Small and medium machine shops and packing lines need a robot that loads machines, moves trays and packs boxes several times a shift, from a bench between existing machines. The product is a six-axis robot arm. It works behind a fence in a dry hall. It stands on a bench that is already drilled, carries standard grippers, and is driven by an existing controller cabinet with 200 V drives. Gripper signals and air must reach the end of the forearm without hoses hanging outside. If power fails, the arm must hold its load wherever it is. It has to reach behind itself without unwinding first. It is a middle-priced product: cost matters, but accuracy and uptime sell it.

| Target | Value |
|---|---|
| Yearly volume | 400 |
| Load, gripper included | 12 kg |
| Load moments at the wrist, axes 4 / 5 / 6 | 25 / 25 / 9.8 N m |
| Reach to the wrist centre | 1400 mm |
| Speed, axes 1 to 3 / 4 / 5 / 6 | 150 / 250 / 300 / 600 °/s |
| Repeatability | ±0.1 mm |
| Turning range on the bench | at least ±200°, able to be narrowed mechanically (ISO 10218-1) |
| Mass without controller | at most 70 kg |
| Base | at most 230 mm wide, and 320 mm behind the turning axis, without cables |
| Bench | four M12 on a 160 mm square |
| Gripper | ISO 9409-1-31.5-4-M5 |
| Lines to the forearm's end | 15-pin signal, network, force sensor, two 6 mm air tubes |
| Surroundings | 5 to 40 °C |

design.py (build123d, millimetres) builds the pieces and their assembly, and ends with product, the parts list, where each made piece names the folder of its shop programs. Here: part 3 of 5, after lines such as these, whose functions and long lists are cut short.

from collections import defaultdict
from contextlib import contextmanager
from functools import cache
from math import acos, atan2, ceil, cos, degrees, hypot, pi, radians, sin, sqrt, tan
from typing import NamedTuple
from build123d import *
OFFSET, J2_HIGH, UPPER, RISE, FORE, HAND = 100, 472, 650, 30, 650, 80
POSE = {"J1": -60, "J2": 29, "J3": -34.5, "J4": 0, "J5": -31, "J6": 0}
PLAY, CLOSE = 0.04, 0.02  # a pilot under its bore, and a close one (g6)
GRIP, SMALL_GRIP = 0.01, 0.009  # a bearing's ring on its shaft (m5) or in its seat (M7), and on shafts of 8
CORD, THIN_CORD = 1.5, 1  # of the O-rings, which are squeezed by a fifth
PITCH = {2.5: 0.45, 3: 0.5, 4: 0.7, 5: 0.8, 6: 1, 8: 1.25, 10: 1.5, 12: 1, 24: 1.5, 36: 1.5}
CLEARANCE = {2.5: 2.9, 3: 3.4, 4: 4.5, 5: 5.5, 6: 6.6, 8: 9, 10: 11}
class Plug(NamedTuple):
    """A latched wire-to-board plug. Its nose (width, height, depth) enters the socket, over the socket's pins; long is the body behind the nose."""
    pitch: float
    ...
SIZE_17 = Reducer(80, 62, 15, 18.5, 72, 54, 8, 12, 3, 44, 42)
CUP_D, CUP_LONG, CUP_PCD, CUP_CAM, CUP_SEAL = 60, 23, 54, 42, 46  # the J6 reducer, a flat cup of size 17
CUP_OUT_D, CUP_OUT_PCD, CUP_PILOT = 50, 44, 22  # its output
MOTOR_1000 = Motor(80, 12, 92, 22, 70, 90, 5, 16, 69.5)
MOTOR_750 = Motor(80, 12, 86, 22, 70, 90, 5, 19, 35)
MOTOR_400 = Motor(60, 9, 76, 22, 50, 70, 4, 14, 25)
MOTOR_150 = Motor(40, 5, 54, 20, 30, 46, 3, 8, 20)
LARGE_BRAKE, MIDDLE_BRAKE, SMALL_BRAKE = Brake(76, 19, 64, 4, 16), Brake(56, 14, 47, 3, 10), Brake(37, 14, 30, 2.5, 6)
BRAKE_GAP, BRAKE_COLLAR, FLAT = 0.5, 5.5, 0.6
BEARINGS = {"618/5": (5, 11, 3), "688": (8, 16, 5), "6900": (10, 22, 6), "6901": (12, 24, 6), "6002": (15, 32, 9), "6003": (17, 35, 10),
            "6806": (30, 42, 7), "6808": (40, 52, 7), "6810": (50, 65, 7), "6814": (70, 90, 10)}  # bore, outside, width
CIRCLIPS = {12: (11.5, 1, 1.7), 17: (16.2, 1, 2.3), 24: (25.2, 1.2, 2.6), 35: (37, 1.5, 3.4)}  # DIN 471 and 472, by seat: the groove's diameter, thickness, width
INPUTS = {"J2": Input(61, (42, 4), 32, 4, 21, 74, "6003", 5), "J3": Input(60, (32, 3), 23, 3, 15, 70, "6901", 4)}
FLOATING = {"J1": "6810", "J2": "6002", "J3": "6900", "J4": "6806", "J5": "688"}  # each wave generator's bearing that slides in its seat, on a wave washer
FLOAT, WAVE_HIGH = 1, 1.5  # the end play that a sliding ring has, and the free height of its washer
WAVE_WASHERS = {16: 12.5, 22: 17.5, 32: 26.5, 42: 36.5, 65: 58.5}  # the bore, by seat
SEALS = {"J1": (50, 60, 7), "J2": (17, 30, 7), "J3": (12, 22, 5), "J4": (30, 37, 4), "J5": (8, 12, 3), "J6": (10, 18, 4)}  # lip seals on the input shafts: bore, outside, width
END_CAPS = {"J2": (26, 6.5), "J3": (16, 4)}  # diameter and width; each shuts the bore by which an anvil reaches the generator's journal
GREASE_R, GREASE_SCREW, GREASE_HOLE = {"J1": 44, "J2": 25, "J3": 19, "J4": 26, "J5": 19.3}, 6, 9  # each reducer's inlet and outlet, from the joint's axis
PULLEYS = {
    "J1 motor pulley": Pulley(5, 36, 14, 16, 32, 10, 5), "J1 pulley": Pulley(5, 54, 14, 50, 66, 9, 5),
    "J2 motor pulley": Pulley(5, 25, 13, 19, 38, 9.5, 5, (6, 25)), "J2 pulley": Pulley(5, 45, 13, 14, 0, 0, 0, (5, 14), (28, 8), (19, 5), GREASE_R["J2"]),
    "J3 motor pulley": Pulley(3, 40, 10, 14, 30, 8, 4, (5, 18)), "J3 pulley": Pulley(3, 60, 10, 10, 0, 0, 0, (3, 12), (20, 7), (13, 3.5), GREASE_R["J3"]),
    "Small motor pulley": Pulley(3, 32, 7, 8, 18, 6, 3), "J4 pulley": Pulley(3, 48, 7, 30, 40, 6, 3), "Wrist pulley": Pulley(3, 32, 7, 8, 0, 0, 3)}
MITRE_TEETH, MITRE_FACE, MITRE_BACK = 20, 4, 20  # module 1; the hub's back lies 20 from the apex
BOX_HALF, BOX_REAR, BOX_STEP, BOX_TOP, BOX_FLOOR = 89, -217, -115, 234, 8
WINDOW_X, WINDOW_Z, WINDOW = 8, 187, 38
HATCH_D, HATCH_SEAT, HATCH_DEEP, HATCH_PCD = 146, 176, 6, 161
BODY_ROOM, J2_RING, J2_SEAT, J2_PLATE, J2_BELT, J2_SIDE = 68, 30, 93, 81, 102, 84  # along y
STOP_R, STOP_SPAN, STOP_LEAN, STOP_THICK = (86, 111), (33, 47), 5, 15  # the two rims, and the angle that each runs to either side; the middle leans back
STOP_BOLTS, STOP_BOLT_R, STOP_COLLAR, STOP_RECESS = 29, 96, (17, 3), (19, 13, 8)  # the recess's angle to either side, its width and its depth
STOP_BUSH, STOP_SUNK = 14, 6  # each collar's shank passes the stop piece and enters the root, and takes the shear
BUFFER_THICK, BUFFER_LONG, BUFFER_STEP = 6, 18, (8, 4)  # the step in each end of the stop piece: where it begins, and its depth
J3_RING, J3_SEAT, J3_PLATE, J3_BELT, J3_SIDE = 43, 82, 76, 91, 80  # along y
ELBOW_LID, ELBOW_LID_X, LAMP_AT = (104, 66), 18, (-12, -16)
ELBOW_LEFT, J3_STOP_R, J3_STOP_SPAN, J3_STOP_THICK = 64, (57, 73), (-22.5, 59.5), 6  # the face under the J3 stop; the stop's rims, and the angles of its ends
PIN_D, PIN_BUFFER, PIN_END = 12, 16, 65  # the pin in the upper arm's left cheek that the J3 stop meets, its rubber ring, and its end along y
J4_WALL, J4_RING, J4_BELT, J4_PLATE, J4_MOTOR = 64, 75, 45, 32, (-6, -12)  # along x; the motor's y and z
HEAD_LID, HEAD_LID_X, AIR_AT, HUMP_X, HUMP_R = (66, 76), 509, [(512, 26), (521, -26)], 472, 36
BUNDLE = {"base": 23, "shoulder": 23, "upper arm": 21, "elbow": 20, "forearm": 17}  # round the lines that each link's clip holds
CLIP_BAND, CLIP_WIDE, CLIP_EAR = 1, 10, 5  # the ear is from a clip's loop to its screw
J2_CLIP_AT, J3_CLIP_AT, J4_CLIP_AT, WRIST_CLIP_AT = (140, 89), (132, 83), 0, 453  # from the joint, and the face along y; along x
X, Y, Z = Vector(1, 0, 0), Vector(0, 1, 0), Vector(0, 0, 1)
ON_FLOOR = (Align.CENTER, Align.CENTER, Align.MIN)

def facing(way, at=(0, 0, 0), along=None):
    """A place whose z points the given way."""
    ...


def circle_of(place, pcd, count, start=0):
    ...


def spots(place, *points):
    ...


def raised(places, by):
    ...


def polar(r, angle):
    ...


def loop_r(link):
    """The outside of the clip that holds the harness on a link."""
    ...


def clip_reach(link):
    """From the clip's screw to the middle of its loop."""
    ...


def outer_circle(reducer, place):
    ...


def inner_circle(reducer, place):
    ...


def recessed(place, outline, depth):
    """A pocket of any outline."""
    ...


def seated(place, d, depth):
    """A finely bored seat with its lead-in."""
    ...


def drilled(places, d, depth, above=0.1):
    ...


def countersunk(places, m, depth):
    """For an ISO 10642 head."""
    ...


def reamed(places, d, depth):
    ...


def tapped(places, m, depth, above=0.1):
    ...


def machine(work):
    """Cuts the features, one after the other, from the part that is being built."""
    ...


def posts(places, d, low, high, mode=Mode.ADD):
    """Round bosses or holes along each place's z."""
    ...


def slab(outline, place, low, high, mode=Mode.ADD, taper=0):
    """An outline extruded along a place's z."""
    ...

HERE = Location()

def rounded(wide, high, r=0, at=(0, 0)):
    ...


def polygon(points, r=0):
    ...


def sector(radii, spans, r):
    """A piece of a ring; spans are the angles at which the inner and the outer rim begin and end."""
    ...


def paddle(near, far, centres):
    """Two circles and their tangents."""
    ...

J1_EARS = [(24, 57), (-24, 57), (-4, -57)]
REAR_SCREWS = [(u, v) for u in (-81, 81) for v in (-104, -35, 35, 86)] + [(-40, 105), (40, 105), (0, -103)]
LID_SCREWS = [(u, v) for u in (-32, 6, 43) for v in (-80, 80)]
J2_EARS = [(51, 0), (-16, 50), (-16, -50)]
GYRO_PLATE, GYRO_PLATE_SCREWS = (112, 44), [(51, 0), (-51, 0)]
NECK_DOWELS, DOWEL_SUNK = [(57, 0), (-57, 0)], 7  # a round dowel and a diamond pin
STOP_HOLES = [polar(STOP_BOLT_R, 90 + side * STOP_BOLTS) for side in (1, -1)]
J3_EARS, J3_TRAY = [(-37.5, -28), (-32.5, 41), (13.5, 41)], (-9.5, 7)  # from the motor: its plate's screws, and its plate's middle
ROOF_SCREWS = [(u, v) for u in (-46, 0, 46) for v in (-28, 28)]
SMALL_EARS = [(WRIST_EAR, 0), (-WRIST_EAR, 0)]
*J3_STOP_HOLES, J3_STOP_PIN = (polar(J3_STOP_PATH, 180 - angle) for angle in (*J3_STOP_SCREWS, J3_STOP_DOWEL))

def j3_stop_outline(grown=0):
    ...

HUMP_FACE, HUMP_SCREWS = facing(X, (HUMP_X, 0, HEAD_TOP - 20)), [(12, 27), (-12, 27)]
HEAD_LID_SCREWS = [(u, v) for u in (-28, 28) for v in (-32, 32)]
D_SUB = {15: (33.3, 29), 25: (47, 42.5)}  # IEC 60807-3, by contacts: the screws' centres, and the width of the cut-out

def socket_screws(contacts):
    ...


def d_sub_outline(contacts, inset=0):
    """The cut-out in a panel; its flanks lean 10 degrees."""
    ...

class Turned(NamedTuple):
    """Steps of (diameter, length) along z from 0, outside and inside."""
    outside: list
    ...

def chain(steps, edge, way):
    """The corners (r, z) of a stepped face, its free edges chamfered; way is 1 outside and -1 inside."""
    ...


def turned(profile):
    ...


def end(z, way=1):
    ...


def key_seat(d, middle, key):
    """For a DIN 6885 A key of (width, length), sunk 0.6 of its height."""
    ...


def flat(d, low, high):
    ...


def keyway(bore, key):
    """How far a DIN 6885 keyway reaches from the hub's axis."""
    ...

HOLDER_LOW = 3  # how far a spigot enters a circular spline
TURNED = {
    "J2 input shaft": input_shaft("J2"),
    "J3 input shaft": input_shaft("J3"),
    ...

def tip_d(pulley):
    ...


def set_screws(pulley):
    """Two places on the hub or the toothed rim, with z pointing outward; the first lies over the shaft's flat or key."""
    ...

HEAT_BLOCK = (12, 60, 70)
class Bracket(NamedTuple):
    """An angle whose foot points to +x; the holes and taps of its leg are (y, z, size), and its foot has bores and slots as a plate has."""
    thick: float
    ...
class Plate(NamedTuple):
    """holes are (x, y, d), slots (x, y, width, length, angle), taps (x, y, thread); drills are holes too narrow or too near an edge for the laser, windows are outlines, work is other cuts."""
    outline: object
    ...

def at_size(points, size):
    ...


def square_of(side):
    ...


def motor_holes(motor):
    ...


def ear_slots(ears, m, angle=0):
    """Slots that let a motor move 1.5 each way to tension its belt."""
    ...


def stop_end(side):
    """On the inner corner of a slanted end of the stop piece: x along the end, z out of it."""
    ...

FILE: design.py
def stop_outline():
    """Its slanted ends land flat on the cheek's flanks: first the buffer, which lies in a step, and then the land beside it."""
    start, deep = BUFFER_STEP
    with BuildSketch() as outline:
        add(sector(STOP_R, [(90 - span, 90 + span) for span in STOP_SPAN], 0))
        for side in (1, -1):
            add(polygon([tuple((stop_end(side) * Pos(u, 0, v)).position)[:2] for u, v in ((start, 1), (start, -deep), (50, -deep), (50, 1))]), mode=Mode.SUBTRACT)
        fillet(outline.vertices(), 1)
    return outline.sketch


def stop_work():
    (span, wide, deep), top = STOP_RECESS, end(STOP_THICK)
    recess = sector([sum(STOP_R) / 2 + way * wide / 2 for way in (-1, 1)], [(90 - span, 90 + span)] * 2, 4.5)
    return [recessed(top, recess, deep), reamed(spots(top, *STOP_HOLES), STOP_BUSH, STOP_THICK + 2)]


def j3_stop_work():
    top = end(J3_STOP_THICK)
    return [countersunk(spots(top, *J3_STOP_HOLES), 6, J3_STOP_THICK + 1), reamed(spots(top, J3_STOP_PIN), 6, J3_STOP_THICK + 1)]


def mount_outline():
    with BuildSketch() as outline:
        Circle(HUMP_R - 1)
        add(rounded(80, 60, 0, (0, -9.5)), mode=Mode.SUBTRACT)
        fillet(outline.vertices(), 1)
    return outline.sketch


def disc(d):
    with BuildSketch() as outline:
        Circle(d / 2)
    return outline.sketch


def d_shape(d, flat=FLAT):
    with BuildSketch() as outline:
        Circle(d / 2)
        add(rounded(4, d, 0, (d / 2 - flat + 2, 0)), mode=Mode.SUBTRACT)
    return outline.sketch


def brake_screws(brake):
    return [polar(brake.pcd / 2, angle) for angle in (60, 180, 300)]


BRAKE_POSTS, BRAKE_POST, HEAT_AT = [(-16, 44), (16, 44), (0, -44)], 34, (47, 0)
FAN, FAN_THICK, FAN_HOLES, FAN_AT, FAN_COVER = 80, 25, 71.5, (31, -29), (88, 104, 60)  # on the connector plate: x to the right, y up
SUB_PLATE, SUB_PLATE_AT, SOCKET_FLAT = (54, 100), (-47, -28), 1
MAIN_SOCKETS = {"Power": (36, 41, (0, 19)), "Signal": (24, 29, (0, -24))}  # thread, across the flats, place
BASE_SOCKETS = {"user": (15, (-52, 59)), "brake release": (25, (-46, 38)), "network": (15, (-52, 80))}  # the D-sub shell, place
BASE_AIR, OUTLET_VENTS = [(-62, -88), (-44, -88)], [(-11, v, 4, 34, 0) for v in range(48, 89, 8)]
REAR_THICK, HATCH_THICK, HEAD_LID_THICK = 4, 3, 3
FAN_COVER_SCREWS = [(FAN_AT[0] + u * 32, FAN_AT[1] + v * (FAN_COVER[1] / 2 + 9)) for u in (1, -1) for v in (1, -1)]
SUB_SCREWS = [(u * 21, v * 44) for u in (1, -1) for v in (1, -1)]
SUPPLY_AT, SUPPLY_SCREWS = {"Brake supply": (45, 50), "DC-DC board": (44, 78)}, [(23, 0), (-23, 0)]  # inside the connector plate
EARTH_PLATE_AT, CABLE_PLATE_AT = (58, -81.5), (-30, 30)  # inside the connector plate; on the service cover, with its foot to the right
GYRO_BOARD, GYRO_HOLES, GYRO_PLUG = (56, 34), [(-23, 12), (-23, -12), (23, -8)], 12
SHEET = 1.5
J4_SHELF = RISE - loop_r("elbow") - J4_MOTOR[1]  # from the J4 motor's axis to the flange of its plate, which carries the elbow's clip


def shifted(points, at, angle=0):
    return [(at[0] + x * cos(radians(angle)) - y * sin(radians(angle)), at[1] + x * sin(radians(angle)) + y * cos(radians(angle))) for x, y in points]


BRACKETS = {"J4 motor plate": Bracket(3, 64, J4_SHELF + 21, J4_PLATE + 10 - J4_CLIP_AT, shifted(square_of(MOTOR_150.pcd / sqrt(2)), (J4_SHELF, 0)),
                                      taps=[(clip_reach("elbow") + J4_MOTOR[0], J4_PLATE + 3 - J4_CLIP_AT, 4)],
                                      bores=[(J4_SHELF, 0, MOTOR_150.pilot + 0.3)], slots=ear_slots(shifted(SMALL_EARS, (J4_SHELF, 0), 90), 3)),
            "Cable plate": Bracket(3, 36, 30, 42, [(22, 11), (22, -11)], taps=[(0, 16, 4)]),
            "Earth plate": Bracket(SHEET, 30, 20, 44, [(12, 9), (12, -9)], [(-8, 18, 3), (8, 18, 3), (0, 34, 4)])}
AIR_PORTS = [(x - HEAD_LID_X, y) for x, y in AIR_AT]
PLATES = {
    "J1 motor plate": lambda: Plate(rounded(108, 132, 14, (2, 0)), 6, motor_holes(MOTOR_1000) + [(*HEAT_AT, CLEARANCE[5])], ear_slots(J1_EARS, 6), at_size(BRAKE_POSTS, 4)),
    "J1 brake plate": lambda: Plate(polygon([(-38, -30), (-8, -50), (8, -50), (38, -30), (38, 30), (22, 50), (-22, 50), (-38, 30)], 5), 5,
                                    [(0, 0, 30)] + at_size(BRAKE_POSTS, CLEARANCE[4]), [], at_size(shifted(brake_screws(LARGE_BRAKE), (0, 0), 180), 4)),
    "J2 motor plate": lambda: Plate(rounded(117, 115, 44, (0.5, 0)), 4, motor_holes(MOTOR_750), ear_slots(J2_EARS, 5)),
    "J3 motor plate": lambda: Plate(rounded(100, 96, 40, J3_TRAY), 3, motor_holes(MOTOR_400), ear_slots(J3_EARS, 4)),
    "Wrist motor plate": lambda: Plate(rounded(66, 42, 6), 3, motor_holes(MOTOR_150), ear_slots(SMALL_EARS, 3)),
    "Gyro plate": lambda: Plate(rounded(*GYRO_PLATE, 10), 2, at_size(GYRO_PLATE_SCREWS, CLEARANCE[3]) + at_size(GYRO_HOLES, 4.2), [(u, 0, 3, 10, 90) for u in (-38, 38)]),
    "Stop piece": lambda: Plate(stop_outline(), STOP_THICK, work=stop_work()),
    "J2 buffer": lambda: Plate(rounded(BUFFER_LONG, STOP_THICK), BUFFER_THICK),
    "J3 stop": lambda: Plate(j3_stop_outline(), J3_STOP_THICK, work=j3_stop_work()),
    "J3 buffer": lambda: Plate(disc(PIN_BUFFER), BUFFER_THICK, [(0, 0, PIN_D - 0.3)]),
    "Base cover": lambda: Plate(rounded(98, 174, 6, (1, 0)), 2, at_size(LID_SCREWS, CLEARANCE[4])),
    "Base window cover": lambda: Plate(rounded(WINDOW, WINDOW, 4), 2, at_size(square_of(WINDOW - 9), CLEARANCE[3])),
    "Base service cover": lambda: Plate(disc(HATCH_SEAT - 2), HATCH_THICK, at_size([polar(HATCH_PCD / 2, 60 * k) for k in range(6)], CLEARANCE[4]), [],
                                        at_size(shifted(BRACKETS["Cable plate"].screws, CABLE_PLATE_AT, -90), 3)),
    "Connector plate": lambda: Plate(
        rounded(2 * BOX_HALF - 2, BOX_TOP - BOX_FLOOR - 2, 4), REAR_THICK,
        at_size(REAR_SCREWS, CLEARANCE[4]) + at_size(BASE_AIR, CLEARANCE[5]),
        [(*SUB_PLATE_AT, 46, 84, 90), *OUTLET_VENTS] + [(FAN_AT[0], FAN_AT[1] + v, 7, 2 * round(sqrt(37**2 - v**2)), 0) for v in range(-30, 31, 10)],
        at_size(FAN_COVER_SCREWS + shifted(SUB_SCREWS, SUB_PLATE_AT), 4)
        + at_size([p for at in SUPPLY_AT.values() for p in shifted(SUPPLY_SCREWS, at)] + shifted(BRACKETS["Earth plate"].screws, EARTH_PLATE_AT, 180), 3),
        at_size([p for contacts, at in BASE_SOCKETS.values() for p in shifted(socket_screws(contacts), at)], CLEARANCE[3]),
        [Pos(*at) * d_sub_outline(contacts) for contacts, at in BASE_SOCKETS.values()]),
    "Connector sub-plate": lambda: Plate(rounded(*SUB_PLATE, 4), 4, at_size(SUB_SCREWS, CLEARANCE[4]),
                                         windows=[Pos(*at) * d_shape(m + 0.4, SOCKET_FLAT) for m, _, at in MAIN_SOCKETS.values()]),
    "Elbow service cover": lambda: Plate(rounded(ELBOW_LID[0] - 1, ELBOW_LID[1] - 1, 6), 2, at_size(ROOF_SCREWS, CLEARANCE[3]) + [(LAMP_AT[0] - ELBOW_LID_X, LAMP_AT[1], 12.4)]),
    "Forearm service cover": lambda: Plate(rounded(HEAD_LID[0] - 1, HEAD_LID[1] - 1, 5), HEAD_LID_THICK, at_size(HEAD_LID_SCREWS, CLEARANCE[3]) + at_size(AIR_PORTS, CLEARANCE[5])),
    "Connector mount": lambda: Plate(mount_outline(), 1.5, at_size(HUMP_SCREWS, CLEARANCE[2.5])),
}


def plate_work(plate):
    return ([tapped([end(plate.thick) * Pos(x, y)], m, plate.thick + 2 * PITCH[m]) for x, y, m in plate.taps]
            + [drilled([end(plate.thick) * Pos(x, y)], d, plate.thick + 1) for x, y, d in plate.drills] + plate.work)


def plate_sketch(plate):
    with BuildSketch() as blank:
        add(plate.outline)
        for x, y, d in plate.holes:
            with Locations((x, y)):
                Circle(d / 2, mode=Mode.SUBTRACT)
        for x, y, wide, long, angle in plate.slots:
            with Locations((x, y)):
                SlotOverall(long, wide, rotation=angle, mode=Mode.SUBTRACT)
        for window in plate.windows:
            add(window, mode=Mode.SUBTRACT)
    return blank.sketch


def make_plate(name):
    plate = PLATES[name]()
    with BuildPart() as piece:
        slab(plate_sketch(plate), HERE, 0, plate.thick)
        machine(plate_work(plate))
    return piece.part

# ---------------------------------------------------------------- bent pieces; the inside radius is one thickness
FAN_FLANGE, FAN_RELIEF, FAN_GAP, FAN_VENTS = 16, 4, 2, [(0, 9 * k, 4, 66 if abs(k) < 4 else 52) for k in range(-4, 5)]


def bracket_work(bracket):
    return [tapped([facing(-X, (0, v, z))], m, bracket.thick + 2 * PITCH[m]) for v, z, m in bracket.taps]


def make_bracket(name):
    t, wide, foot, high, feet, holes, _, bores, slots = BRACKETS[name]
    with BuildPart() as bracket:
        with BuildSketch(Plane.XZ) as section:
            add(polygon([(0, 0), (foot, 0), (foot, t), (t, t), (t, high), (0, high)]))
            fillet(section.vertices().sort_by_distance((t, t, 0))[0], t)
            fillet(section.vertices().sort_by_distance((0, 0, 0))[0], 2 * t)
        extrude(amount=wide / 2, both=True)
        for x, y, d in at_size(feet, CLEARANCE[3]) + bores:
            posts([Pos(x, y)], d, -1, t + 1, Mode.SUBTRACT)
        for x, y, narrow, long, angle in slots:
            with BuildSketch(Pos(x, y)):
                SlotOverall(long, narrow, rotation=angle)
            extrude(amount=t, mode=Mode.SUBTRACT)
        for v, z, d in holes:
            posts([facing(X, (0, v, z))], d, -1, t + 1, Mode.SUBTRACT)
        machine(bracket_work(BRACKETS[name]))
    return bracket.part


def make_fan_cover():
    """A box of sheet over the fan: a hat with its two flanges on z = 0, and a flap at each side."""
    wide, long, high = FAN_COVER
    t = SHEET
    hat = [(long / 2 + FAN_FLANGE, 0), (long / 2 + FAN_FLANGE, t), (long / 2, t), (long / 2, high)], [(long / 2 - t, high - t), (long / 2 - t, 0)]
    flaps = [(wide / 2, FAN_GAP), (wide / 2, high)], [(wide / 2 - t, high - t), (wide / 2 - t, FAN_GAP)]
    with BuildPart() as cover:
        for plane, (outer, inner), a, across in ((Plane.YZ, hat, long / 2, wide), (Plane.XZ, flaps, wide / 2, long)):
            with BuildSketch(plane) as section:
                add(polygon(outer + [(-y, z) for y, z in outer[::-1] + inner[::-1]] + inner))
                for y, z, r in ((a - t, high - t, t), (a, high, 2 * t), (a, t, t), (a - t, 0, 2 * t))[:len(outer)]:
                    fillet([v for v in section.vertices() if hypot(abs(v.X) - y, v.Y - z) < 0.01], r)
            extrude(amount=across / 2 - FAN_RELIEF, both=True)
        posts(spots(Pos(-FAN_AT[0], -FAN_AT[1]), *FAN_COVER_SCREWS), CLEARANCE[4], -1, t + 1, Mode.SUBTRACT)
        posts(spots(HERE, *square_of(FAN_HOLES)), CLEARANCE[4], high - t - 1, high + 1, Mode.SUBTRACT)
        with BuildSketch(Plane.XY.offset(high - t - 1)):
            for x, y, narrow, slot in FAN_VENTS:
                with Locations((x, y)):
                    SlotOverall(slot, narrow)
        extrude(amount=t + 2, mode=Mode.SUBTRACT)
    return cover.part


def make_gyro_board():
    with BuildPart() as board:
        slab(rounded(*GYRO_BOARD), HERE, 0, 1.6)
        posts(spots(HERE, *GYRO_HOLES), 3.2, -1, 3, Mode.SUBTRACT)
    return board.part


# ================================================================ bought pieces, to catalogue sizes, but for screws, sockets, fittings and lamp
SCREW_HEADS = {"ISO4762": {2.5: (4.5, 2.5, 2), 3: (5.5, 3, 2.5), 4: (7, 4, 3), 5: (8.5, 5, 4), 6: (10, 6, 5), 8: (13, 8, 6), 10: (16, 10, 8)},
               "ISO10642": {6: (13.4, 0, 4)},
               "ISO7380": {3: (5.7, 1.65, 2), 4: (7.6, 2.2, 2.5), 5: (9.5, 2.75, 3)},
               "ISO4026": {3: (0, 0, 1.5), 4: (0, 0, 2), 5: (0, 0, 2.5), 6: (0, 0, 3)}}  # across, high, key
SET_SCREW = {3: 5, 4: 6, 5: 6}
SEAL_DEEP = 0.8 * CORD


def hexagon(across):
    with BuildSketch() as outline:
        RegularPolygon(across / 2, 6, major_radius=False)
    return outline.sketch


def revolved(points, mode=Mode.ADD):
    revolve(Plane.XZ * polygon(points), Axis.Z, mode=mode)


def ring(outside, inside, low, high, mode=Mode.ADD):
    revolved([(inside / 2, low), (outside / 2, low), (outside / 2, high), (inside / 2, high)], mode)


def make_screw(standard, m, long):
    wide, high, key = SCREW_HEADS[standard][m]
    head = {"ISO4762": [(wide / 2, 0), (wide / 2, 0.9 * high), (wide / 2 - 0.1 * high, high)],
            "ISO7380": [(wide / 2, 0), (wide / 2, 0.15 * high), (0.42 * wide, 0.55 * high), (0.22 * wide, high)], "ISO10642": [(wide / 2, 0)], "ISO4026": []}[standard]
    neck = (m - wide) / 2 if standard == "ISO10642" else 0
    with BuildPart() as screw:
        revolved([(0, -long), (0.38 * m, -long), (m / 2, 0.12 * m - long), (m / 2, neck), *head, (0, high)])
        slab(hexagon(key), HERE, high - (0.55 * high or 0.5 * m), high + 1, Mode.SUBTRACT)
    return screw.part


def make_ring(outside, inside, high, edge=0):
    """A seal, a washer or a standoff."""
    return turned(Turned([(outside, high)], [(inside, high)], edge))  # without its lips, waves or teeth


def make_seal(joint):
    """A tenth tight on its shaft and in its seat."""
    bore, outside, wide = SEALS[joint]
    return make_ring(outside + 0.1, bore - 0.1, wide)


def make_end_cap(joint):
    """A cup, closed at z = 0 and a tenth tight in its bore."""
    d, wide = END_CAPS[joint]
    with BuildPart() as cap:
        add(turned(Turned([(d + 0.1, wide)])))
        posts([HERE], d - 3, 1.5, wide, Mode.SUBTRACT)
    return cap.part


def make_wave_washer(seat):
    return make_ring(seat - 0.4, WAVE_WASHERS[seat], FLOAT + 0.2)


def race(number):
    """The diameter between a bearing's two rings."""
    bore, outside, _ = BEARINGS[number]
    return round(bore + (0.32 if bore < 20 else 0.42) * (outside - bore), 1)


def make_bearing_ring(number, outer):
    """The row of balls is drawn as a ridge on the inner ring."""
    bore, outside, wide = BEARINGS[number]
    r, ball = race(number) / 2 + 0.03 * outer, wide / 8
    seat = chain([(outside, wide)], 0.3, 1) if outer else chain([(bore, wide)], 0.3, -1)
    with BuildPart() as piece:
        revolved(seat + [(r, wide), (r, wide / 2 + ball), (r + ball, wide / 2), (r, wide / 2 - ball), (r, 0)])
    return piece.part


def make_o_ring(bore, cord=CORD):
    with BuildPart() as seal:
        Torus((bore + cord) / 2, cord / 2)
    return seal.part


def make_circlip(seat):
    floor, thick, wide = CIRCLIPS[seat]
    with BuildPart() as clip:  # without its two eyes
        ring(*((floor, floor - 2 * wide) if floor > seat else (floor + 2 * wide, floor)), 0, thick)
        slab(rounded(seat, seat / 8, 0, (seat / 2, 0)), HERE, 0, thick, Mode.SUBTRACT)
    return clip.part


def make_key(key):
    with BuildPart() as piece:
        with BuildSketch():
            SlotOverall(key[1], key[0])
        extrude(amount=key[0])
    return piece.part


DOWEL, DIAMOND_LAND = (6, 12), 1.5  # diameter and length; width of the two lands that the diamond pin bears on


def make_dowel():
    return turned(Turned([(DOWEL[0] + GRIP, DOWEL[1])]))


def make_diamond_pin():
    """Its head is relieved to two lands, so that it locates along y and leaves x to the round dowel."""
    (d, long), land = DOWEL, DIAMOND_LAND / 2
    with BuildPart() as pin:
        add(turned(Turned([(d + GRIP, DOWEL_SUNK), (d - CLOSE, long - DOWEL_SUNK)])))
        for side in (1, -1):
            relief = [(land, d / 2), (d / 3, 0), (land, -d / 2), (d, -d / 2), (d, d / 2)]
            slab(polygon([(side * x, y) for x, y in relief]), HERE, DOWEL_SUNK, long, Mode.SUBTRACT)
    return pin.part


def make_belt(large, small, centres):
    """The belt's back, lying on the tooth tips; x runs from the first pulley to the second."""
    thick, wide = (1.7, 12) if large.pitch == 5 else (1.2, large.face - 1)
    with BuildPart() as belt:
        for grown, mode in ((thick, Mode.ADD), (0, Mode.SUBTRACT)):
            slab(paddle(tip_d(large) / 2 + grown, tip_d(small) / 2 + grown, centres), HERE, (large.face - wide) / 2, (large.face + wide) / 2, mode)
    return belt.part


def belt_name(large, small, centres):
    a, b = (pulley.teeth * pulley.pitch / pi for pulley in (large, small))
    long = 2 * centres + pi * (a + b) / 2 + (a - b)**2 / (4 * centres)
    return f"timing belt {round(long / large.pitch) * large.pitch}-{large.pitch}GT-{12 if large.pitch == 5 else large.face - 1:g}"


# ---------------------------------------------------------------- reducers; rings and bolt circles are the catalogue's, and the generators' hubs and shafts are made to order
def seal_bores(reducer):
    """Of the O-rings in the back and in the face."""
    return reducer.inner - 6, reducer.pilot + 3


def seal_groove(bore, low):
    ring(bore + 2 * CORD + 0.7, bore - 0.3, low, low + SEAL_DEEP, Mode.SUBTRACT)


def make_flexspline(reducer):
    """The hat-shaped flexspline, with the outer ring of the crossed-roller bearing."""
    r, cup, middle = reducer.inner / 2, reducer.cam / 2 + 0.2, reducer.ring / 2 + 1
    with BuildPart() as piece:
        revolved([(cup, 0), (reducer.outer / 2 - 0.3, 0), (reducer.outer / 2 - 0.02, 0.3), (reducer.outer / 2 - 0.02, reducer.ring), (r + 0.03, reducer.ring),
                  (r + 0.03, middle + 2), (r + 2.03, middle), (r + 0.03, middle - 2), (r + 0.03, 2), (cup + 0.8, 2), (cup + 0.8, reducer.length - 5), (cup, reducer.length - 5)])
        posts(outer_circle(reducer, HERE), CLEARANCE[reducer.screw], -1, reducer.ring + 1, Mode.SUBTRACT)
        seal_groove(seal_bores(reducer)[0], 0)
    return piece.part


def spline_work(reducer):
    return [tapped(inner_circle(reducer, end(reducer.length)), reducer.screw, 2.5 * reducer.screw + 2 if reducer.ring > 15 else 7)]


def make_circular_spline(reducer):
    """With the inner ring of the crossed-roller bearing."""
    r, bore, middle, lip = reducer.inner / 2, reducer.cam / 2 + 1.2, reducer.ring / 2 + 1, reducer.length - 4
    with BuildPart() as piece:
        revolved([(bore, 2.1), (r, 2.1), (r, middle - 2), (r + 2, middle), (r, middle + 2), (r, reducer.length), (reducer.pilot / 2 + 0.3, reducer.length),
                  (reducer.pilot / 2, reducer.length - 0.3), (reducer.pilot / 2, lip), (bore, lip)])
        seal_groove(seal_bores(reducer)[1], reducer.length - SEAL_DEEP)
        machine(spline_work(reducer))
    return piece.part


def cam(reducer):
    posts([HERE], reducer.cam, round(0.58 * reducer.length - 5), reducer.length - 5)


def make_keyed_generator(reducer, bore, key):
    with BuildPart() as piece:
        cam(reducer)
        posts([HERE], bore, 0, reducer.length, Mode.SUBTRACT)
        slab(rounded(keyway(bore, key), key[0], 0, (keyway(bore, key) / 2, 0)), HERE, 0, reducer.length, Mode.SUBTRACT)
    return piece.part


def generator_work(side, back):
    return [tapped(circle_of(end(side.floor - back), side.pcd, 4, 45), side.screw, 2 * side.screw)]


def make_flanged_generator(reducer, joint, back):
    """With a journal for the floating bearing, and a recess that centres the input shaft."""
    side = INPUTS[joint]
    (bore, _, wide), hub = BEARINGS[FLOATING[joint]], 3 * side.screw + 1
    with BuildPart() as piece:
        add(Pos(0, 0, -wide) * turned(Turned([(bore + GRIP, wide), (bore + 3.5, side.floor - back - hub), (side.flange[0], hub)])))
        cam(reducer)
        machine([seated(end(reducer.length - 5), side.flange[0], back + reducer.length - 5 - side.floor), *generator_work(side, back)])
    return piece.part


def make_hollow_generator(reducer, d, bore, low, high, pulley_at):
    """On a hollow shaft, with a collar between its two bearings, a flat for the pulley, and chamfers that lead the seals on."""
    collar = reducer.length - HOLDER_LOW
    with BuildPart() as piece:
        add(Pos(0, 0, low) * turned(Turned([(d + GRIP, -low), (d + 4, collar), (d + GRIP, high - collar)])))
        cam(reducer)
        posts([HERE], bore, low, high, Mode.SUBTRACT)
        machine([flat(d, pulley_at - 4, pulley_at + 4)])
    return piece.part


def cup_case_work():
    return [tapped(circle_of(end(0, -1), CUP_PCD, 8, 22.5), 3, 7)]


def make_cup_case():
    """The J6 reducer's circular spline and outer bearing ring."""
    r, bore = CUP_OUT_D / 2 + 0.03, CUP_CAM / 2 + 1.2
    with BuildPart() as piece:
        revolved([(bore, 0), (CUP_D / 2 - 0.3, 0), (CUP_D / 2, 0.3), (CUP_D / 2, CUP_LONG), (r, CUP_LONG), (r, 20), (r + 2, 18), (r, 16), (r, 13), (bore, 13)])
        seal_groove(CUP_SEAL, 0)
        machine(cup_case_work())
    return piece.part


def cup_output_work():
    return [tapped(circle_of(end(CUP_LONG + 0.5), CUP_OUT_PCD, 6), 3, 7), tapped([end(CUP_LONG - 2.5)], GREASE_SCREW, 7.5)]


def make_cup_output():
    r, top, cup = CUP_OUT_D / 2, CUP_LONG + 0.5, CUP_CAM / 2 + 0.2
    with BuildPart() as piece:
        revolved([(cup, 2), (cup + 0.8, 2), (cup + 0.8, 13.1), (r, 13.1), (r, 16), (r + 2, 18), (r, 20), (r, top), (CUP_PILOT / 2 + 0.3, top),
                  (CUP_PILOT / 2, top - 0.3), (CUP_PILOT / 2, top - 3), (0, top - 3), (0, 13.1), (cup, 13.1)])
        machine(cup_output_work())
    return piece.part


def make_cup_generator():
    with BuildPart() as piece:
        posts([HERE], CUP_CAM, 2, 11)
        slab(d_shape(8), HERE, 0, 12, Mode.SUBTRACT)
    return piece.part


# ---------------------------------------------------------------- plugs; each kind of circuit has its own
# A plug of another pitch stands on the socket's pins, and of two with the same pitch the narrower is too high for the other's socket.
PLUGS = {"Power plug": Plug(5.7, 2, 2, (12.2, 12.2, 9), 13, "23 A, 600 V"), "Small power plug": Plug(3, 2, 2, (7.8, 8.2, 7), 9, "5 A, 600 V"),
         "Release plug": Plug(3, 4, 2, (12.8, 7.4, 7), 9, "5 A"), "Brake rail plug": Plug(3, 6, 2, (18.8, 6.6, 7), 9, "5 A"),
         "Control rail plug": Plug(4.2, 2, 2, (9.4, 9.4, 9), 11, "9 A"), "Brake plug": Plug(3.96, 2, 1, (8.4, 4.4, 6), 8, "7 A"),
         "Lamp plug": Plug(2.5, 2, 1, (5.8, 5.2, 5), 6, "3 A"), "Fan plug": Plug(2.5, 3, 1, (8.8, 4.6, 5), 6, "3 A"),
         "Encoder plug": Plug(2, 3, 2, (6.4, 7, 5), 7, "2 A"), "Command plug": Plug(2, 4, 2, (9, 6.2, 5), 7, "2 A"),
         "Network plug": Plug(2, 7, 2, (14.6, 5.4, 5), 7, "2 A"), "User plug": Plug(2, 8, 2, (16.6, 4.6, 5), 7, "2 A")}
PLUG_WALL = 0.8  # what a plug's body stands out beyond its nose


def plug_nose(plug, grown=0):
    """One corner is cut off, so that it goes in one way round."""
    a, b = (size / 2 + grown for size in plug.nose[:2])
    return polygon([(-a, -b), (a, -b), (a, b - 1), (a - 1, b), (-a, b)])


def contact_grid(plug, place):
    return [place * spot for spot in GridLocations(plug.pitch, plug.pitch, plug.columns, plug.rows).local_locations]


def plug_socket(name, place, housing=0):
    """The hollow with its pins, in a housing that reaches that far below the place."""
    plug = PLUGS[name]
    wide, high, deep = plug.nose
    if housing:
        slab(rounded(wide + 2.4, high + 2.4, 1), place, -housing, 0)
    slab(plug_nose(plug), place, -deep, 1, Mode.SUBTRACT)
    posts(contact_grid(plug, place), plug.pitch / 4, -deep, -1.5)


def make_plug(name):
    plug = PLUGS[name]
    wide, high, deep = plug.nose
    with BuildPart() as body:  # without its latch and contact springs
        slab(plug_nose(plug, GRIP), HERE, 0.5 - deep, 0)
        slab(rounded(wide + 2 * PLUG_WALL, high + 2 * PLUG_WALL, 1), HERE, 0, plug.long)
        posts(contact_grid(plug, HERE), plug.pitch / 4 + 0.1, -deep, -1, Mode.SUBTRACT)
    return body.part


# ---------------------------------------------------------------- motors and brakes; the flanges are the catalogue's, and the shaft ends and brake seats are made to order
def stator_work(motor):
    return [tapped(spots(HERE, *square_of(motor.pcd / sqrt(2))), motor.screw, 2 * motor.screw + 1)]


def make_stator(motor):
    with BuildPart() as piece:
        slab(rounded(motor.frame, motor.frame, motor.corner), HERE, -motor.body, 0)
        posts([HERE], motor.pilot, 0, 2.5)
        posts([HERE], motor.shaft + 0.06, -motor.body, 3, Mode.SUBTRACT)
        posts([HERE], motor.frame / 2 + 1, 8 - motor.body, -10, Mode.SUBTRACT)
        machine(stator_work(motor))
    return piece.part


def motor_back(motor):
    return end(-motor.body - motor.encoder, -1)


def encoder_work(motor, brake):
    return [tapped(spots(motor_back(motor), *brake_screws(brake)), brake.screw, 7.5)] if brake else []


def motor_sockets(motor):
    """Power and encoder, on the encoder's side: each plug, and its place, whose z is the way that the cable leaves."""
    plugs = "Power plug" if motor.frame > 40 else "Small power plug", "Encoder plug"
    return [(plug, facing(X, (motor.frame / 2 - 0.5, y, -motor.body - motor.encoder / 2))) for plug, y in zip(plugs, (-11, 11))]


def make_encoder(motor, brake):
    with BuildPart() as piece:
        slab(rounded(motor.frame - 7, motor.frame - 1, motor.corner + 2, (-3, 0)), HERE, -motor.body - motor.encoder, -motor.body)
        for plug, socket in motor_sockets(motor):
            plug_socket(plug, socket, 11)
        posts([HERE], motor.shaft + 1, -motor.body - motor.encoder, -motor.body, Mode.SUBTRACT)
        machine(encoder_work(motor, brake))
    return piece.part


def motor_key(motor, key):
    """From the flange to the key's middle."""
    return motor.reach - 2 - key[1] / 2


def make_rotor(motor, brake, key=()):
    back = -motor.body - motor.encoder
    with BuildPart() as piece:
        posts([HERE], motor.shaft, back + 2, 5)
        posts([HERE], motor.frame / 2, 8.05 - motor.body, -10.05)
        slab(disc(motor.shaft) if key else d_shape(motor.shaft), HERE, 5, motor.reach)
        if key:
            machine([key_seat(motor.shaft, motor_key(motor, key), key)])
        if brake:
            slab(d_shape(brake.bore), HERE, back - brake.high - BRAKE_COLLAR, back + 2)
    return piece.part


def brake_socket(brake):
    return facing(X, (brake.d / 2 + 1, 0, 4))


def make_brake(brake):
    """Field, springs, armature and end plate, round the disc."""
    with BuildPart() as piece:  # one solid, drawn released
        ring(brake.d, brake.bore + 10, 0, brake.high)
        ring(brake.pcd - brake.screw - 3, brake.bore, brake.high - 5, brake.high - 2, Mode.SUBTRACT)
        ring(brake.d + 1, brake.d - 1, brake.high - 6.5, brake.high - 5.5, Mode.SUBTRACT)
        posts(spots(HERE, *brake_screws(brake)), CLEARANCE[brake.screw], 0, brake.high, Mode.SUBTRACT)
        plug_socket("Brake plug", brake_socket(brake), 7)
    return piece.part


def hub_screw(brake):
    return facing(X, (brake.bore / 2 + 4.5, 0, brake.high + BRAKE_COLLAR / 2))


def hub_work(brake):
    return [tapped([hub_screw(brake)], 3, 5.5)]


def make_brake_hub(brake):
    with BuildPart() as piece:
        posts([HERE], brake.bore + 9, BRAKE_GAP, brake.high + BRAKE_COLLAR)
        posts([HERE], brake.pcd - brake.screw - 4, brake.high - 4.9, brake.high - 2.1)
        slab(d_shape(brake.bore + 0.02), HERE, 0, brake.high + BRAKE_COLLAR, Mode.SUBTRACT)
        machine(hub_work(brake))
    return piece.part


def post_work():
    return [tapped([end(BRAKE_POST)], 4, 16)]


def make_brake_post():
    with BuildPart() as piece:
        slab(hexagon(7), HERE, 0, BRAKE_POST)
        posts([HERE], 4, -5.5, 0)
        machine(post_work())
    return piece.part


# ---------------------------------------------------------------- mitre gears
MITRE_SCREW = facing(X, (8, 0, 15.5))
MITRE_FLANK = [(-1.4, 0.95), (-0.6, 0.88), (0, 0.72), (0.5, 0.54), (1, 0.3)]  # height over the pitch cone, half thickness


def mitre_work():
    return [tapped([MITRE_SCREW], 3, 5)]


def make_mitre_gear():
    """The cone's apex is the origin, and the hub points to +z."""
    r, s = MITRE_TEETH / 2, sqrt(0.5)
    toe = 1 - MITRE_FACE * s / r
    heel = [Vector(r + s * h, way * half, r - s * h) for way in (1, -1) for h, half in MITRE_FLANK[::way]]
    tooth = Solid.make_loft([Wire.make_polygon([point * k for point in heel]) for k in (1, toe)], ruled=True)
    root = (r - 1.25 * s, r + 1.25 * s)
    with BuildPart() as gear:
        revolved([(4.01, 8.2), (root[0] * toe - 0.4, 8.2), (root[0] * toe, root[1] * toe), root, (8, 2 * r - 8), (8, MITRE_BACK - 0.5), (5, MITRE_BACK - 0.5), (5, MITRE_BACK), (4.01, MITRE_BACK)])
        add([Rot(0, 0, 360 * k / MITRE_TEETH) * tooth for k in range(MITRE_TEETH)])
        machine(mitre_work())
    return gear.part


# ---------------------------------------------------------------- electrics and air
SOCKET_TAIL = 8
PANEL_SOCKETS = {"D-sub socket": (15, "User plug", "15-pin D-sub panel socket"), "Brake release socket": (25, "Release plug", "25-pin D-sub panel socket"),  # shell, plug, kind
                 "Network socket": (15, "Network plug", "panel socket, RJ45 and six-pin force sensor line")}


def socket_work(contacts):
    return [tapped(spots(end(0, -1), *socket_screws(contacts)), 3, 6.5)]


def make_socket(name):
    """A panel socket in a D-sub's cut-out: a D-sub, or an RJ45 beside a round six-pin socket. Its lead plugs into its back."""
    contacts, plug, _ = PANEL_SOCKETS[name]
    half = D_SUB[contacts][1] / 2
    with BuildPart() as socket:
        slab(rounded(D_SUB[contacts][0] + 6, 13, 2), HERE, 0, 4)
        for x, y in socket_screws(contacts):
            slab(hexagon(4.5), Pos(x, y), 4, 9)
        slab(d_sub_outline(contacts, 0.4), HERE, -SOCKET_TAIL, 0)
        plug_socket(plug, end(-SOCKET_TAIL, -1))
        if name == "Network socket":
            slab(rounded(15, 13, 1, (-6, 0)), HERE, 4, 16)
            slab(rounded(11.8, 8, 0, (-6, 0)), HERE, 2, 16, Mode.SUBTRACT)
            posts([Pos(8, 0)], 10, 4, 16)
            posts([Pos(8, 0)], 7, 8, 16, Mode.SUBTRACT)
        else:
            slab(polygon([(1.5 - half, 4), (2.9 - half, -4), (half - 2.9, -4), (half - 1.5, 4)], 2), HERE, 4, 10)
            slab(polygon([(2.5 - half, 3), (3.6 - half, -3), (half - 3.6, -3), (half - 2.5, 3)], 1.2), HERE, 8, 10, Mode.SUBTRACT)
        machine(socket_work(contacts))
    return socket.part


def make_main_socket(name):
    """A flat on its thread keeps it from turning in the plate, and a key in its mouth clocks the controller's plug."""
    m, flats, _ = MAIN_SOCKETS[name]
    with BuildPart() as socket:
        slab(d_shape(m, SOCKET_FLAT), HERE, -10, 0)
        slab(hexagon(flats), HERE, 0, 5)
        posts([HERE], m, 5, 24)
        posts([HERE], m + 4, 12, 20)
        posts([HERE], m - 4, 14, 24, Mode.SUBTRACT)
        slab(rounded(2, 3, 0, (0, m / 2 - 2)), HERE, 14, 23)
    return socket.part


AIR_STUD, AIR_STUB, AIR_STOP = 8, 6.4, 7  # the stud's length; the height of an inner elbow's mouth; a tube ends 3 short of this in an inner elbow, and 2 beyond it in a straight inner fitting


def make_air_fitting(elbow):
    """The outer half of a bulkhead union: its M5 stud passes the wall."""
    with BuildPart() as fitting:
        posts([HERE], 5, -AIR_STUD, 0)
        slab(hexagon(10), HERE, 0, 4)
        posts([HERE], 7 if elbow else 9, 4, 9 if elbow else 14)
        if elbow:
            posts([facing(X, (0, 0, 9))], 9, -4.4, 13)
        posts([facing(X, (0, 0, 9)) if elbow else end(5)], 6, 0, 13, Mode.SUBTRACT)
        posts([HERE], 3, -AIR_STUD, 9, Mode.SUBTRACT)
    return fitting.part


def inner_fitting_work():
    return [tapped([end(0, -1)], 5, 6.3)]


def tube_stop(elbow):
    return facing(X, (AIR_STOP - 3, 0, AIR_STUB)) if elbow else end(AIR_STOP + 2)


def make_inner_fitting(elbow):
    with BuildPart() as fitting:
        slab(hexagon(8 if elbow else 10), HERE, 0, 5)
        posts([HERE], 7.8 if elbow else 9, 5, 10 if elbow else 18)
        if elbow:
            posts([tube_stop(elbow)], 9, -2.5, 9)
        posts([tube_stop(elbow)], 6, 0, 9, Mode.SUBTRACT)
        posts([tube_stop(elbow)], 3, -4, 0, Mode.SUBTRACT)
        machine(inner_fitting_work())
    return fitting.part


def make_clip(link):
    """A P-clip: the screw stands on z, and the harness runs along x."""
    r, reach = loop_r(link), clip_reach(link)
    with BuildPart() as clip:
        with BuildSketch(Plane.YZ):
            with Locations((-reach, r)):
                Circle(r)
            add(rounded(reach + 5, 2 * CLIP_BAND, 0, ((5 - reach) / 2, CLIP_BAND)))
            with Locations((-reach, r)):
                Circle(r - CLIP_BAND, mode=Mode.SUBTRACT)
        extrude(amount=CLIP_WIDE / 2, both=True)
        posts([HERE], CLEARANCE[4], -1, 3, Mode.SUBTRACT)
    return clip.part


def make_lamp():
    with BuildPart() as lamp:
        with Locations((0, 0, 5)):
            Sphere(7.5, arc_size1=0, align=ON_FLOOR)
        posts([HERE], 15, 0, 5)
        posts([HERE], 12, -8, 0)
        plug_socket("Lamp plug", end(-8, -1))
    return lamp.part


def make_fan():
    with BuildPart() as fan:  # its rotor turns, but is drawn in one with the frame
        slab(rounded(FAN, FAN, 4), HERE, 0, FAN_THICK)
        posts([HERE], FAN - 4, 0, FAN_THICK, Mode.SUBTRACT)
        posts(spots(HERE, *square_of(FAN_HOLES)), CLEARANCE[4], 0, FAN_THICK, Mode.SUBTRACT)
        posts([HERE], 34, 0, FAN_THICK - 2)
        for angle in (45, 135):
            slab(rounded(FAN, 3), Rot(0, 0, angle), 0, 2)
        with Locations(*[Rot(0, 0, 360 * k / 7) * Pos(26, 0, 13) * Rot(40, 0, 0) for k in range(7)]):
            Box(21, 20, 1)
    return fan.part


SUPPLY_BODY = (38, 26, 16)
SUPPLY_TOP = end(SUPPLY_BODY[2])
SUPPLY_SOCKETS = {"Brake supply": {"brake rail": ("Brake rail plug", SUPPLY_TOP * Pos(8.5, 6)), "command": ("Command plug", SUPPLY_TOP * Pos(13, -6)),
                                   "lamp output": ("Lamp plug", SUPPLY_TOP * Pos(2.5, -6)), "J1 brake output": ("Brake plug", SUPPLY_TOP * Pos(-7.5, -6)),
                                   "release": ("Release plug", facing(-X, (-SUPPLY_BODY[0] / 2, 0, 10.5)))},
                  "DC-DC board": {"control rail": ("Control rail plug", SUPPLY_TOP * Pos(12, -5)), "fan output": ("Fan plug", SUPPLY_TOP * Pos(12, 7))}}


def make_supply(name):
    wide, high, tall = SUPPLY_BODY
    with BuildPart() as supply:
        slab(rounded(wide + 16, high, 2), HERE, 0, 2)
        slab(rounded(wide, high, 2), HERE, 2, tall)
        posts(spots(HERE, *SUPPLY_SCREWS), CLEARANCE[3], 0, 2, Mode.SUBTRACT)
        for plug, socket in SUPPLY_SOCKETS[name].values():
            plug_socket(plug, socket)
    return supply.part


def make_lug():
    with BuildPart() as lug:
        ring(8, 4.3, 0, 0.8)
        slab(rounded(3, 6, 0, (0, 6)), HERE, 0, 0.8)
        posts([facing(Y, (0, 0, 2))], 3.8, 7, 14)
    return lug.part


def make_stud():
    return turned(Turned([(4, 10)], edge=0.1))


def make_nut(m, flats, high):
    with BuildPart() as nut:
        slab(hexagon(flats), HERE, 0, high)
        posts([HERE], m, 0, high, Mode.SUBTRACT)
    return nut.part


def make_thermal_sheet():
    with BuildPart() as sheet:
        slab(rounded(HEAT_BLOCK[2] - 6, 50), HERE, 0, 1.2)
    return sheet.part


BASE = Rot(0, 0, -90)
SHOULDER = BASE * Rot(0, 0, POSE["J1"])
ARM = SHOULDER * Pos(OFFSET, 0, J2_HIGH) * Rot(0, -POSE["J2"], 0)
ELBOW = ARM * Pos(0, 0, UPPER) * Rot(0, -POSE["J3"], 0)
FOREARM = ELBOW * Pos(0, 0, RISE) * Rot(POSE["J4"], 0, 0)
WRIST = FOREARM * Pos(FORE, 0, 0) * Rot(0, -POSE["J5"], 0)
FLANGE = WRIST * Pos(HAND, 0, 0) * Rot(POSE["J6"], 0, 0)
LINKS = {"base": BASE, "shoulder": SHOULDER, "upper arm": ARM, "elbow": ELBOW, "forearm": FOREARM, "wrist": WRIST, "flange": FLANGE}
FLIP = Rot(180, 0, 0)

WHITE, CHAMPAGNE, BLUE = "#e4e4e8 paint", "#b8b3a0 paint", "#1c20a8 paint"
MADE = {
    **dict.fromkeys(["Base", "Shoulder", "Upper arm root", "Upper arm", "Elbow housing", "Forearm extension", "Forearm head"], ("aluminium A356", WHITE)),
    **dict.fromkeys(["Shoulder cover", "Upper arm cover", "Forearm cover", "Shoulder centre cover", "Elbow cover"], ("ABS", CHAMPAGNE)),
    **dict.fromkeys([*TURNED, *PULLEYS, "Heat block"], ("aluminium 6061-T6", "aluminium")),
    **dict.fromkeys([name for name in TURNED if "shaft" in name or "pin" in name], ("alloy steel 42CrMo4", "steel")),
    **dict.fromkeys([*PLATES, *BRACKETS], ("steel DC01", "zinc steel")),
    **dict.fromkeys([name for name in [*PLATES, *BRACKETS] if "motor" in name or "brake" in name], ("mild steel S235", "zinc steel")),
    **dict.fromkeys(["Base cover", "Base window cover", "Elbow service cover", "Forearm service cover"], ("aluminium 5052-H32", WHITE)),
    **dict.fromkeys(["Connector sub-plate", "Cable plate"], ("mild steel S235", "zinc steel")),
    "Connector plate": ("mild steel S235", WHITE), "Fan cover": ("steel DC01", WHITE), **dict.fromkeys(["J2 buffer", "J3 buffer"], ("rubber NBR", "black rubber")),
    **dict.fromkeys(["Stop piece", "Stop collar", "Tool flange", "J3 stop", "Connector mount"], ("stainless steel 304", "stainless steel")),
    **dict.fromkeys(["Wrist body", "Wrist nose"], ("aluminium 6061-T6", BLUE)),
    "J4 flange": ("aluminium 6061-T6", WHITE), "Sleeve mouth": ("acetal (POM)", "black plastic"), "Gyro board": ("FR4", "green plastic")}


def folder(name):
    return name.lower().replace(" ", "_").replace("-", "_")


# ================================================================ fitting up: each call places copies and adds its step to the order
pieces = {name: {"folder": folder(name), "material": material, "finish": finish} for name, (material, finish) in MADE.items()}
placed, bodies, order, joins, joints, couples, drives, cables = defaultdict(list), defaultdict(list), [[]], [], [], [], [], []


def xyz(vector):
    return [round(v, 4) for v in Vector(vector)]


def way_of(place, way=Z):
    return (place * Pos(way)).position - place.position


def tapped_holes(work):
    return [{"male": False, "d": cut.size, "pitch": PITCH[cut.size], "from": xyz(place.position), "to": xyz((place * Pos(0, 0, -cut.depth)).position)}
            for cut in work for place in cut.places]


def buy(name, bought, material, finish, grams, work=(), male=()):
    threads = tapped_holes(work) + [{"male": True, "d": d, "pitch": PITCH[d], "from": [0, 0, 0], "to": [0, 0, -long]} for d, long in male]
    pieces[name] = {"bought": bought, "material": material, "finish": finish, "grams": grams, **({"threads": threads} if threads else {})}
    return name


def lay(name, body, place):
    placed[name].append(place)
    bodies[body].append(f"{name}-{len(placed[name])}")
    return bodies[body][-1]


def step(copies, way, travel):
    order[-1].append({"put": copies, "from": xyz(way), "travel": abs(travel)} if travel else {"put": copies})


def put(name, body, place, travel=0):
    """One copy, which comes along its own z from that far."""
    copy = lay(name, body, place)
    step([copy], way_of(place) * (1 if travel > 0 else -1), travel)
    return copy


def lead_in(name, body, place, *moves):
    """One copy, which comes round corners; the moves lead from its place outward."""
    copy = lay(name, body, place)
    order[-1].append({"put": [copy], "path": [xyz(way_of(place, Vector(move))) for move in moves]})
    return copy


@contextmanager
def aside(name, way, travel):
    """What is put inside is built as a group, and then comes in from that way."""
    order.append([])
    yield
    steps = order.pop()
    order[-1].append({"group": name, "steps": steps})
    step(["@" + name], way, travel)


def screws(body, places, m, long, grip=0, standard="ISO4762", travel=0, finish="nickel"):
    """Screws whose heads bear at grip above each place."""
    name = {"ISO4762": "Cap screw", "ISO7380": "Button screw", "ISO10642": "Countersunk screw", "ISO4026": "Set screw"}[standard] + f" M{m}x{long}"
    pieces[name] = {"bought": f"{standard} M{m}x{long}", "finish": finish}
    step([lay(name, body, place) for place in raised(places, grip)], way_of(places[0]), travel or long + 2)


def cover(name, body, place, points, m, long, grip, standard="ISO4762", travel=40):
    put(name, body, place, travel)
    screws(body, spots(place, *points), m, long, grip, standard)


def set_screw(body, place, over, m):
    """Its tip lies that far under the place."""
    screws(body, [place], m, SET_SCREW[m], SET_SCREW[m] - over, "ISO4026")


def bearing(number, place, housing, shaft, travel):
    """housing and shaft are (body, copy); a ring with a copy is pressed onto it."""
    bore, outside, wide = BEARINGS[number]
    rings = []
    for which, (body, copy), area in (("outer", housing, outside**2 - race(number)**2), ("inner", shaft, race(number)**2 - bore**2)):
        name = f"Bearing {number.replace('/', '.')} {which} ring"
        pieces[name] = {"bought": f"BEARING {number}"} if 5 < bore < 20 else {
            "bought": f"sealed ball bearing {number}, {bore} x {outside} x {wide}", "material": "bearing steel", "finish": "steel", "grams": round(area * wide * 0.0045, 1)}
        rings.append(lay(name, body, place))
        joins.extend([[rings[-1], copy, "press"]] * bool(copy))
    step(rings, way_of(place) * (1 if travel > 0 else -1), travel)


def o_ring(bore, body, place, travel, cord=CORD):
    pieces[f"O-ring {bore}"] = {"bought": f"ORING {bore}x{cord}"}
    put(f"O-ring {bore}", body, place, travel)


def spigot_seal(bore, body, mouth, cord=CORD):
    """Lies in the gland at a seat's mouth, before the spigot goes in."""
    o_ring(bore, body, mouth * Pos(0, 0, -0.4 * cord), 30, cord)


def fit_clip(link, place, long=10, moves=((0, 0, 30),)):
    """It is opened, laid round the harness, and drawn shut by its screw."""
    name = buy(f"Clip {BUNDLE[link]}", f"steel P-clip, plastic-dipped, {BUNDLE[link]} x {CLIP_WIDE}, hole for M4", "steel", "black plastic", 8)
    lead_in(name, link, place, *moves)
    screws(link, [place], 4, long, 2 * CLIP_BAND)
    clips[link] = place * Pos(0, -clip_reach(link), loop_r(link))


def hinge(name, on, moves, place, axis=Z, **more):
    joints.append({"name": name, "type": "hinge", "on": on, "moves": moves, "at": xyz(place.position), "axis": xyz(way_of(place, axis)), **more})


def fit_key(key, body, shaft, place, d, middle, sunk=False):
    """Tight in a P9 seat; to one that is sunk in a bore it comes along the shaft."""
    name = buy(f"Key {key[0]}x{key[1]}", f"parallel key DIN 6885 A {key[0]}x{key[0]}x{key[1]}", "steel C45", "steel", round(key[0]**2 * key[1] * 0.007, 1))
    seat = place * facing(X, (d / 2 - 0.6 * key[0], 0, middle), along=Z)
    joins.append([lead_in(name, body, seat, (0, 0, 0.7 * key[0]), (40, 0, 0)) if sunk else put(name, body, seat, 10), shaft, "press"])  # drawn size for size


def fit_pulley(name, body, place, travel):
    pulley = PULLEYS[name]
    copy = put(name, body, place, travel)
    for spot, sunk in zip(set_screws(pulley), (-0.4 * pulley.key[0] if pulley.key else FLAT, 0)):
        set_screw(body, place * spot, ((pulley.hub_d or tip_d(pulley)) - pulley.bore) / 2 + sunk, pulley.screw)
    return copy


def fit_plug(name, terminal, body, place, socket, way=()):
    """The end of a lead, pushed into its socket; way is the moves from there to the nearest opening."""
    plug = PLUGS[name]
    buy(name, f"keyed {name.lower()}, {plug.columns * plug.rows} contacts of {plug.rating}, pitch {plug.pitch}", "PBT", "black plastic", round(plug.columns * plug.rows * plug.pitch / 8, 1))
    joins.append([lead_in(name, body, place, (0, 0, plug.nose[2] + 1), *way), socket, "press"])
    terminals[terminal] = (body, place * Pos(0, 0, plug.long))

def fit_reducer(joint, reducer, size, ratio, grams, outer, inner, wave, long, lower=None):
    """outer and inner are (body, place) of the flexspline and of the circular spline; wave is the generator's place, if it goes in with them,
    and lower that of a second bearing on it."""
    bought = f"strain wave reducer with crossed-roller bearing, size {size}{' flat' * (reducer is SIZE_17)}, {ratio}:1"
    names = [buy(f"Flexspline {size}", bought, "alloy steel", "blackened steel" if size == 40 else "steel", round(0.38 * grams)),
             buy(f"Circular spline {size}", bought, "alloy steel", "steel", round(0.47 * grams), spline_work(reducer)),
             buy(f"{joint} wave generator", bought, "alloy steel", "steel", round(0.15 * grams),
                 generator_work(INPUTS[joint], {"J2": J2_RING, "J3": J3_RING}[joint]) if joint in INPUTS else ())]
    back, face = seal_bores(reducer)
    with aside(f"{joint} reducer", way_of(outer[1]), reducer.length + 40):
        step([lay(names[0], *outer), lay(names[1], *inner)] + ([lay(names[2], f"{joint} input", wave)] if wave else []), Z, 0)
        if wave:  # the floating bearing is pressed on at the bench, with the generator's face on an anvil
            number = FLOATING[joint]
            bearing(number, outer[1] * Pos(0, 0, -BEARINGS[number][2]), (outer[0], None), (f"{joint} input", f"{names[2]}-1"), -40)
        if lower:  # so is this one, with the shaft's other end on the anvil; it slides into an H7 seat, where the wave washer holds it on the shoulder
            bearing(number, lower, (inner[0], None), (f"{joint} input", f"{names[2]}-1"), -60)
        o_ring(back, outer[0], outer[1] * Pos(0, 0, SEAL_DEEP - CORD / 2), -40)
        o_ring(face, inner[0], inner[1] * Pos(0, 0, reducer.length - SEAL_DEEP + CORD / 2), 60)
    screws(outer[0], outer_circle(reducer, outer[1]), reducer.screw, long, reducer.ring, finish="blackened steel")
    output = names[joint == "J4"]
    return f"{names[2]}-1", f"{output}-{len(placed[output])}"


def fit_brake(joint, brake, body, place, turn=0):
    """The hub's flat lies toward the place's x, and the socket is turned on from there."""
    bought, rotor, field = f"spring-applied brake 24 V, {HOLDING[brake]}", f"{joint} rotor", place * Rot(0, 0, turn)
    grams, name = round(brake.d**2 * brake.high * 0.0045), f"Brake {brake.d}"
    unit = [lay(buy(name, bought, "steel", "zinc steel", grams), body, field),
            lay(buy(f"{name} hub", bought, "steel", "blackened steel", round(grams / 7), hub_work(brake)), rotor, place)]
    step(unit, way_of(place), 40)
    motor_plugs.append(("Brake plug", f"{joint} brake", body, field * brake_socket(brake), unit[0], BRAKE_WAYS[joint]))
    screws(body, spots(place, *brake_screws(brake)), brake.screw, 25 if brake.screw == 4 else 20, brake.high)
    set_screw(rotor, place * hub_screw(brake), 4.5 + FLAT, 3)


MOTORS = {1000: (MOTOR_1000, None, 2900), 750: (MOTOR_750, LARGE_BRAKE, 2400), 400: (MOTOR_400, MIDDLE_BRAKE, 1200), 150: (MOTOR_150, SMALL_BRAKE, 480)}  # watts: sizes, brake behind, grams
HOLDING = {LARGE_BRAKE: "4 N m 10 W", MIDDLE_BRAKE: "1.5 N m 7 W", SMALL_BRAKE: "0.5 N m 5 W"}
PLUG_WAYS = {"J1": [(0, 0, 50), (0, -80, 0)], "J2": [(0, -43, 0), (0, 0, -25), (0, -60, 0)], "J3": [(0, -42, 0), (0, 0, -25), (0, -70, 0)],  # by the base's hatch, by the right cheeks, or past the brake
             **dict.fromkeys(["J4", "J5", "J6"], [(0, -80, 0)])}
BRAKE_WAYS = {"J1": [(0, 80, 0)], "J2": [(0, 27, 0), (-20, 0, -20), (0, 60, 0)], "J3": [(0, 20, 0), (0, 0, -20), (0, 70, 0)], **dict.fromkeys(["J4", "J5", "J6"], [(0, 60, 0)])}
terminals, clips, motor_plugs = {}, {}, []
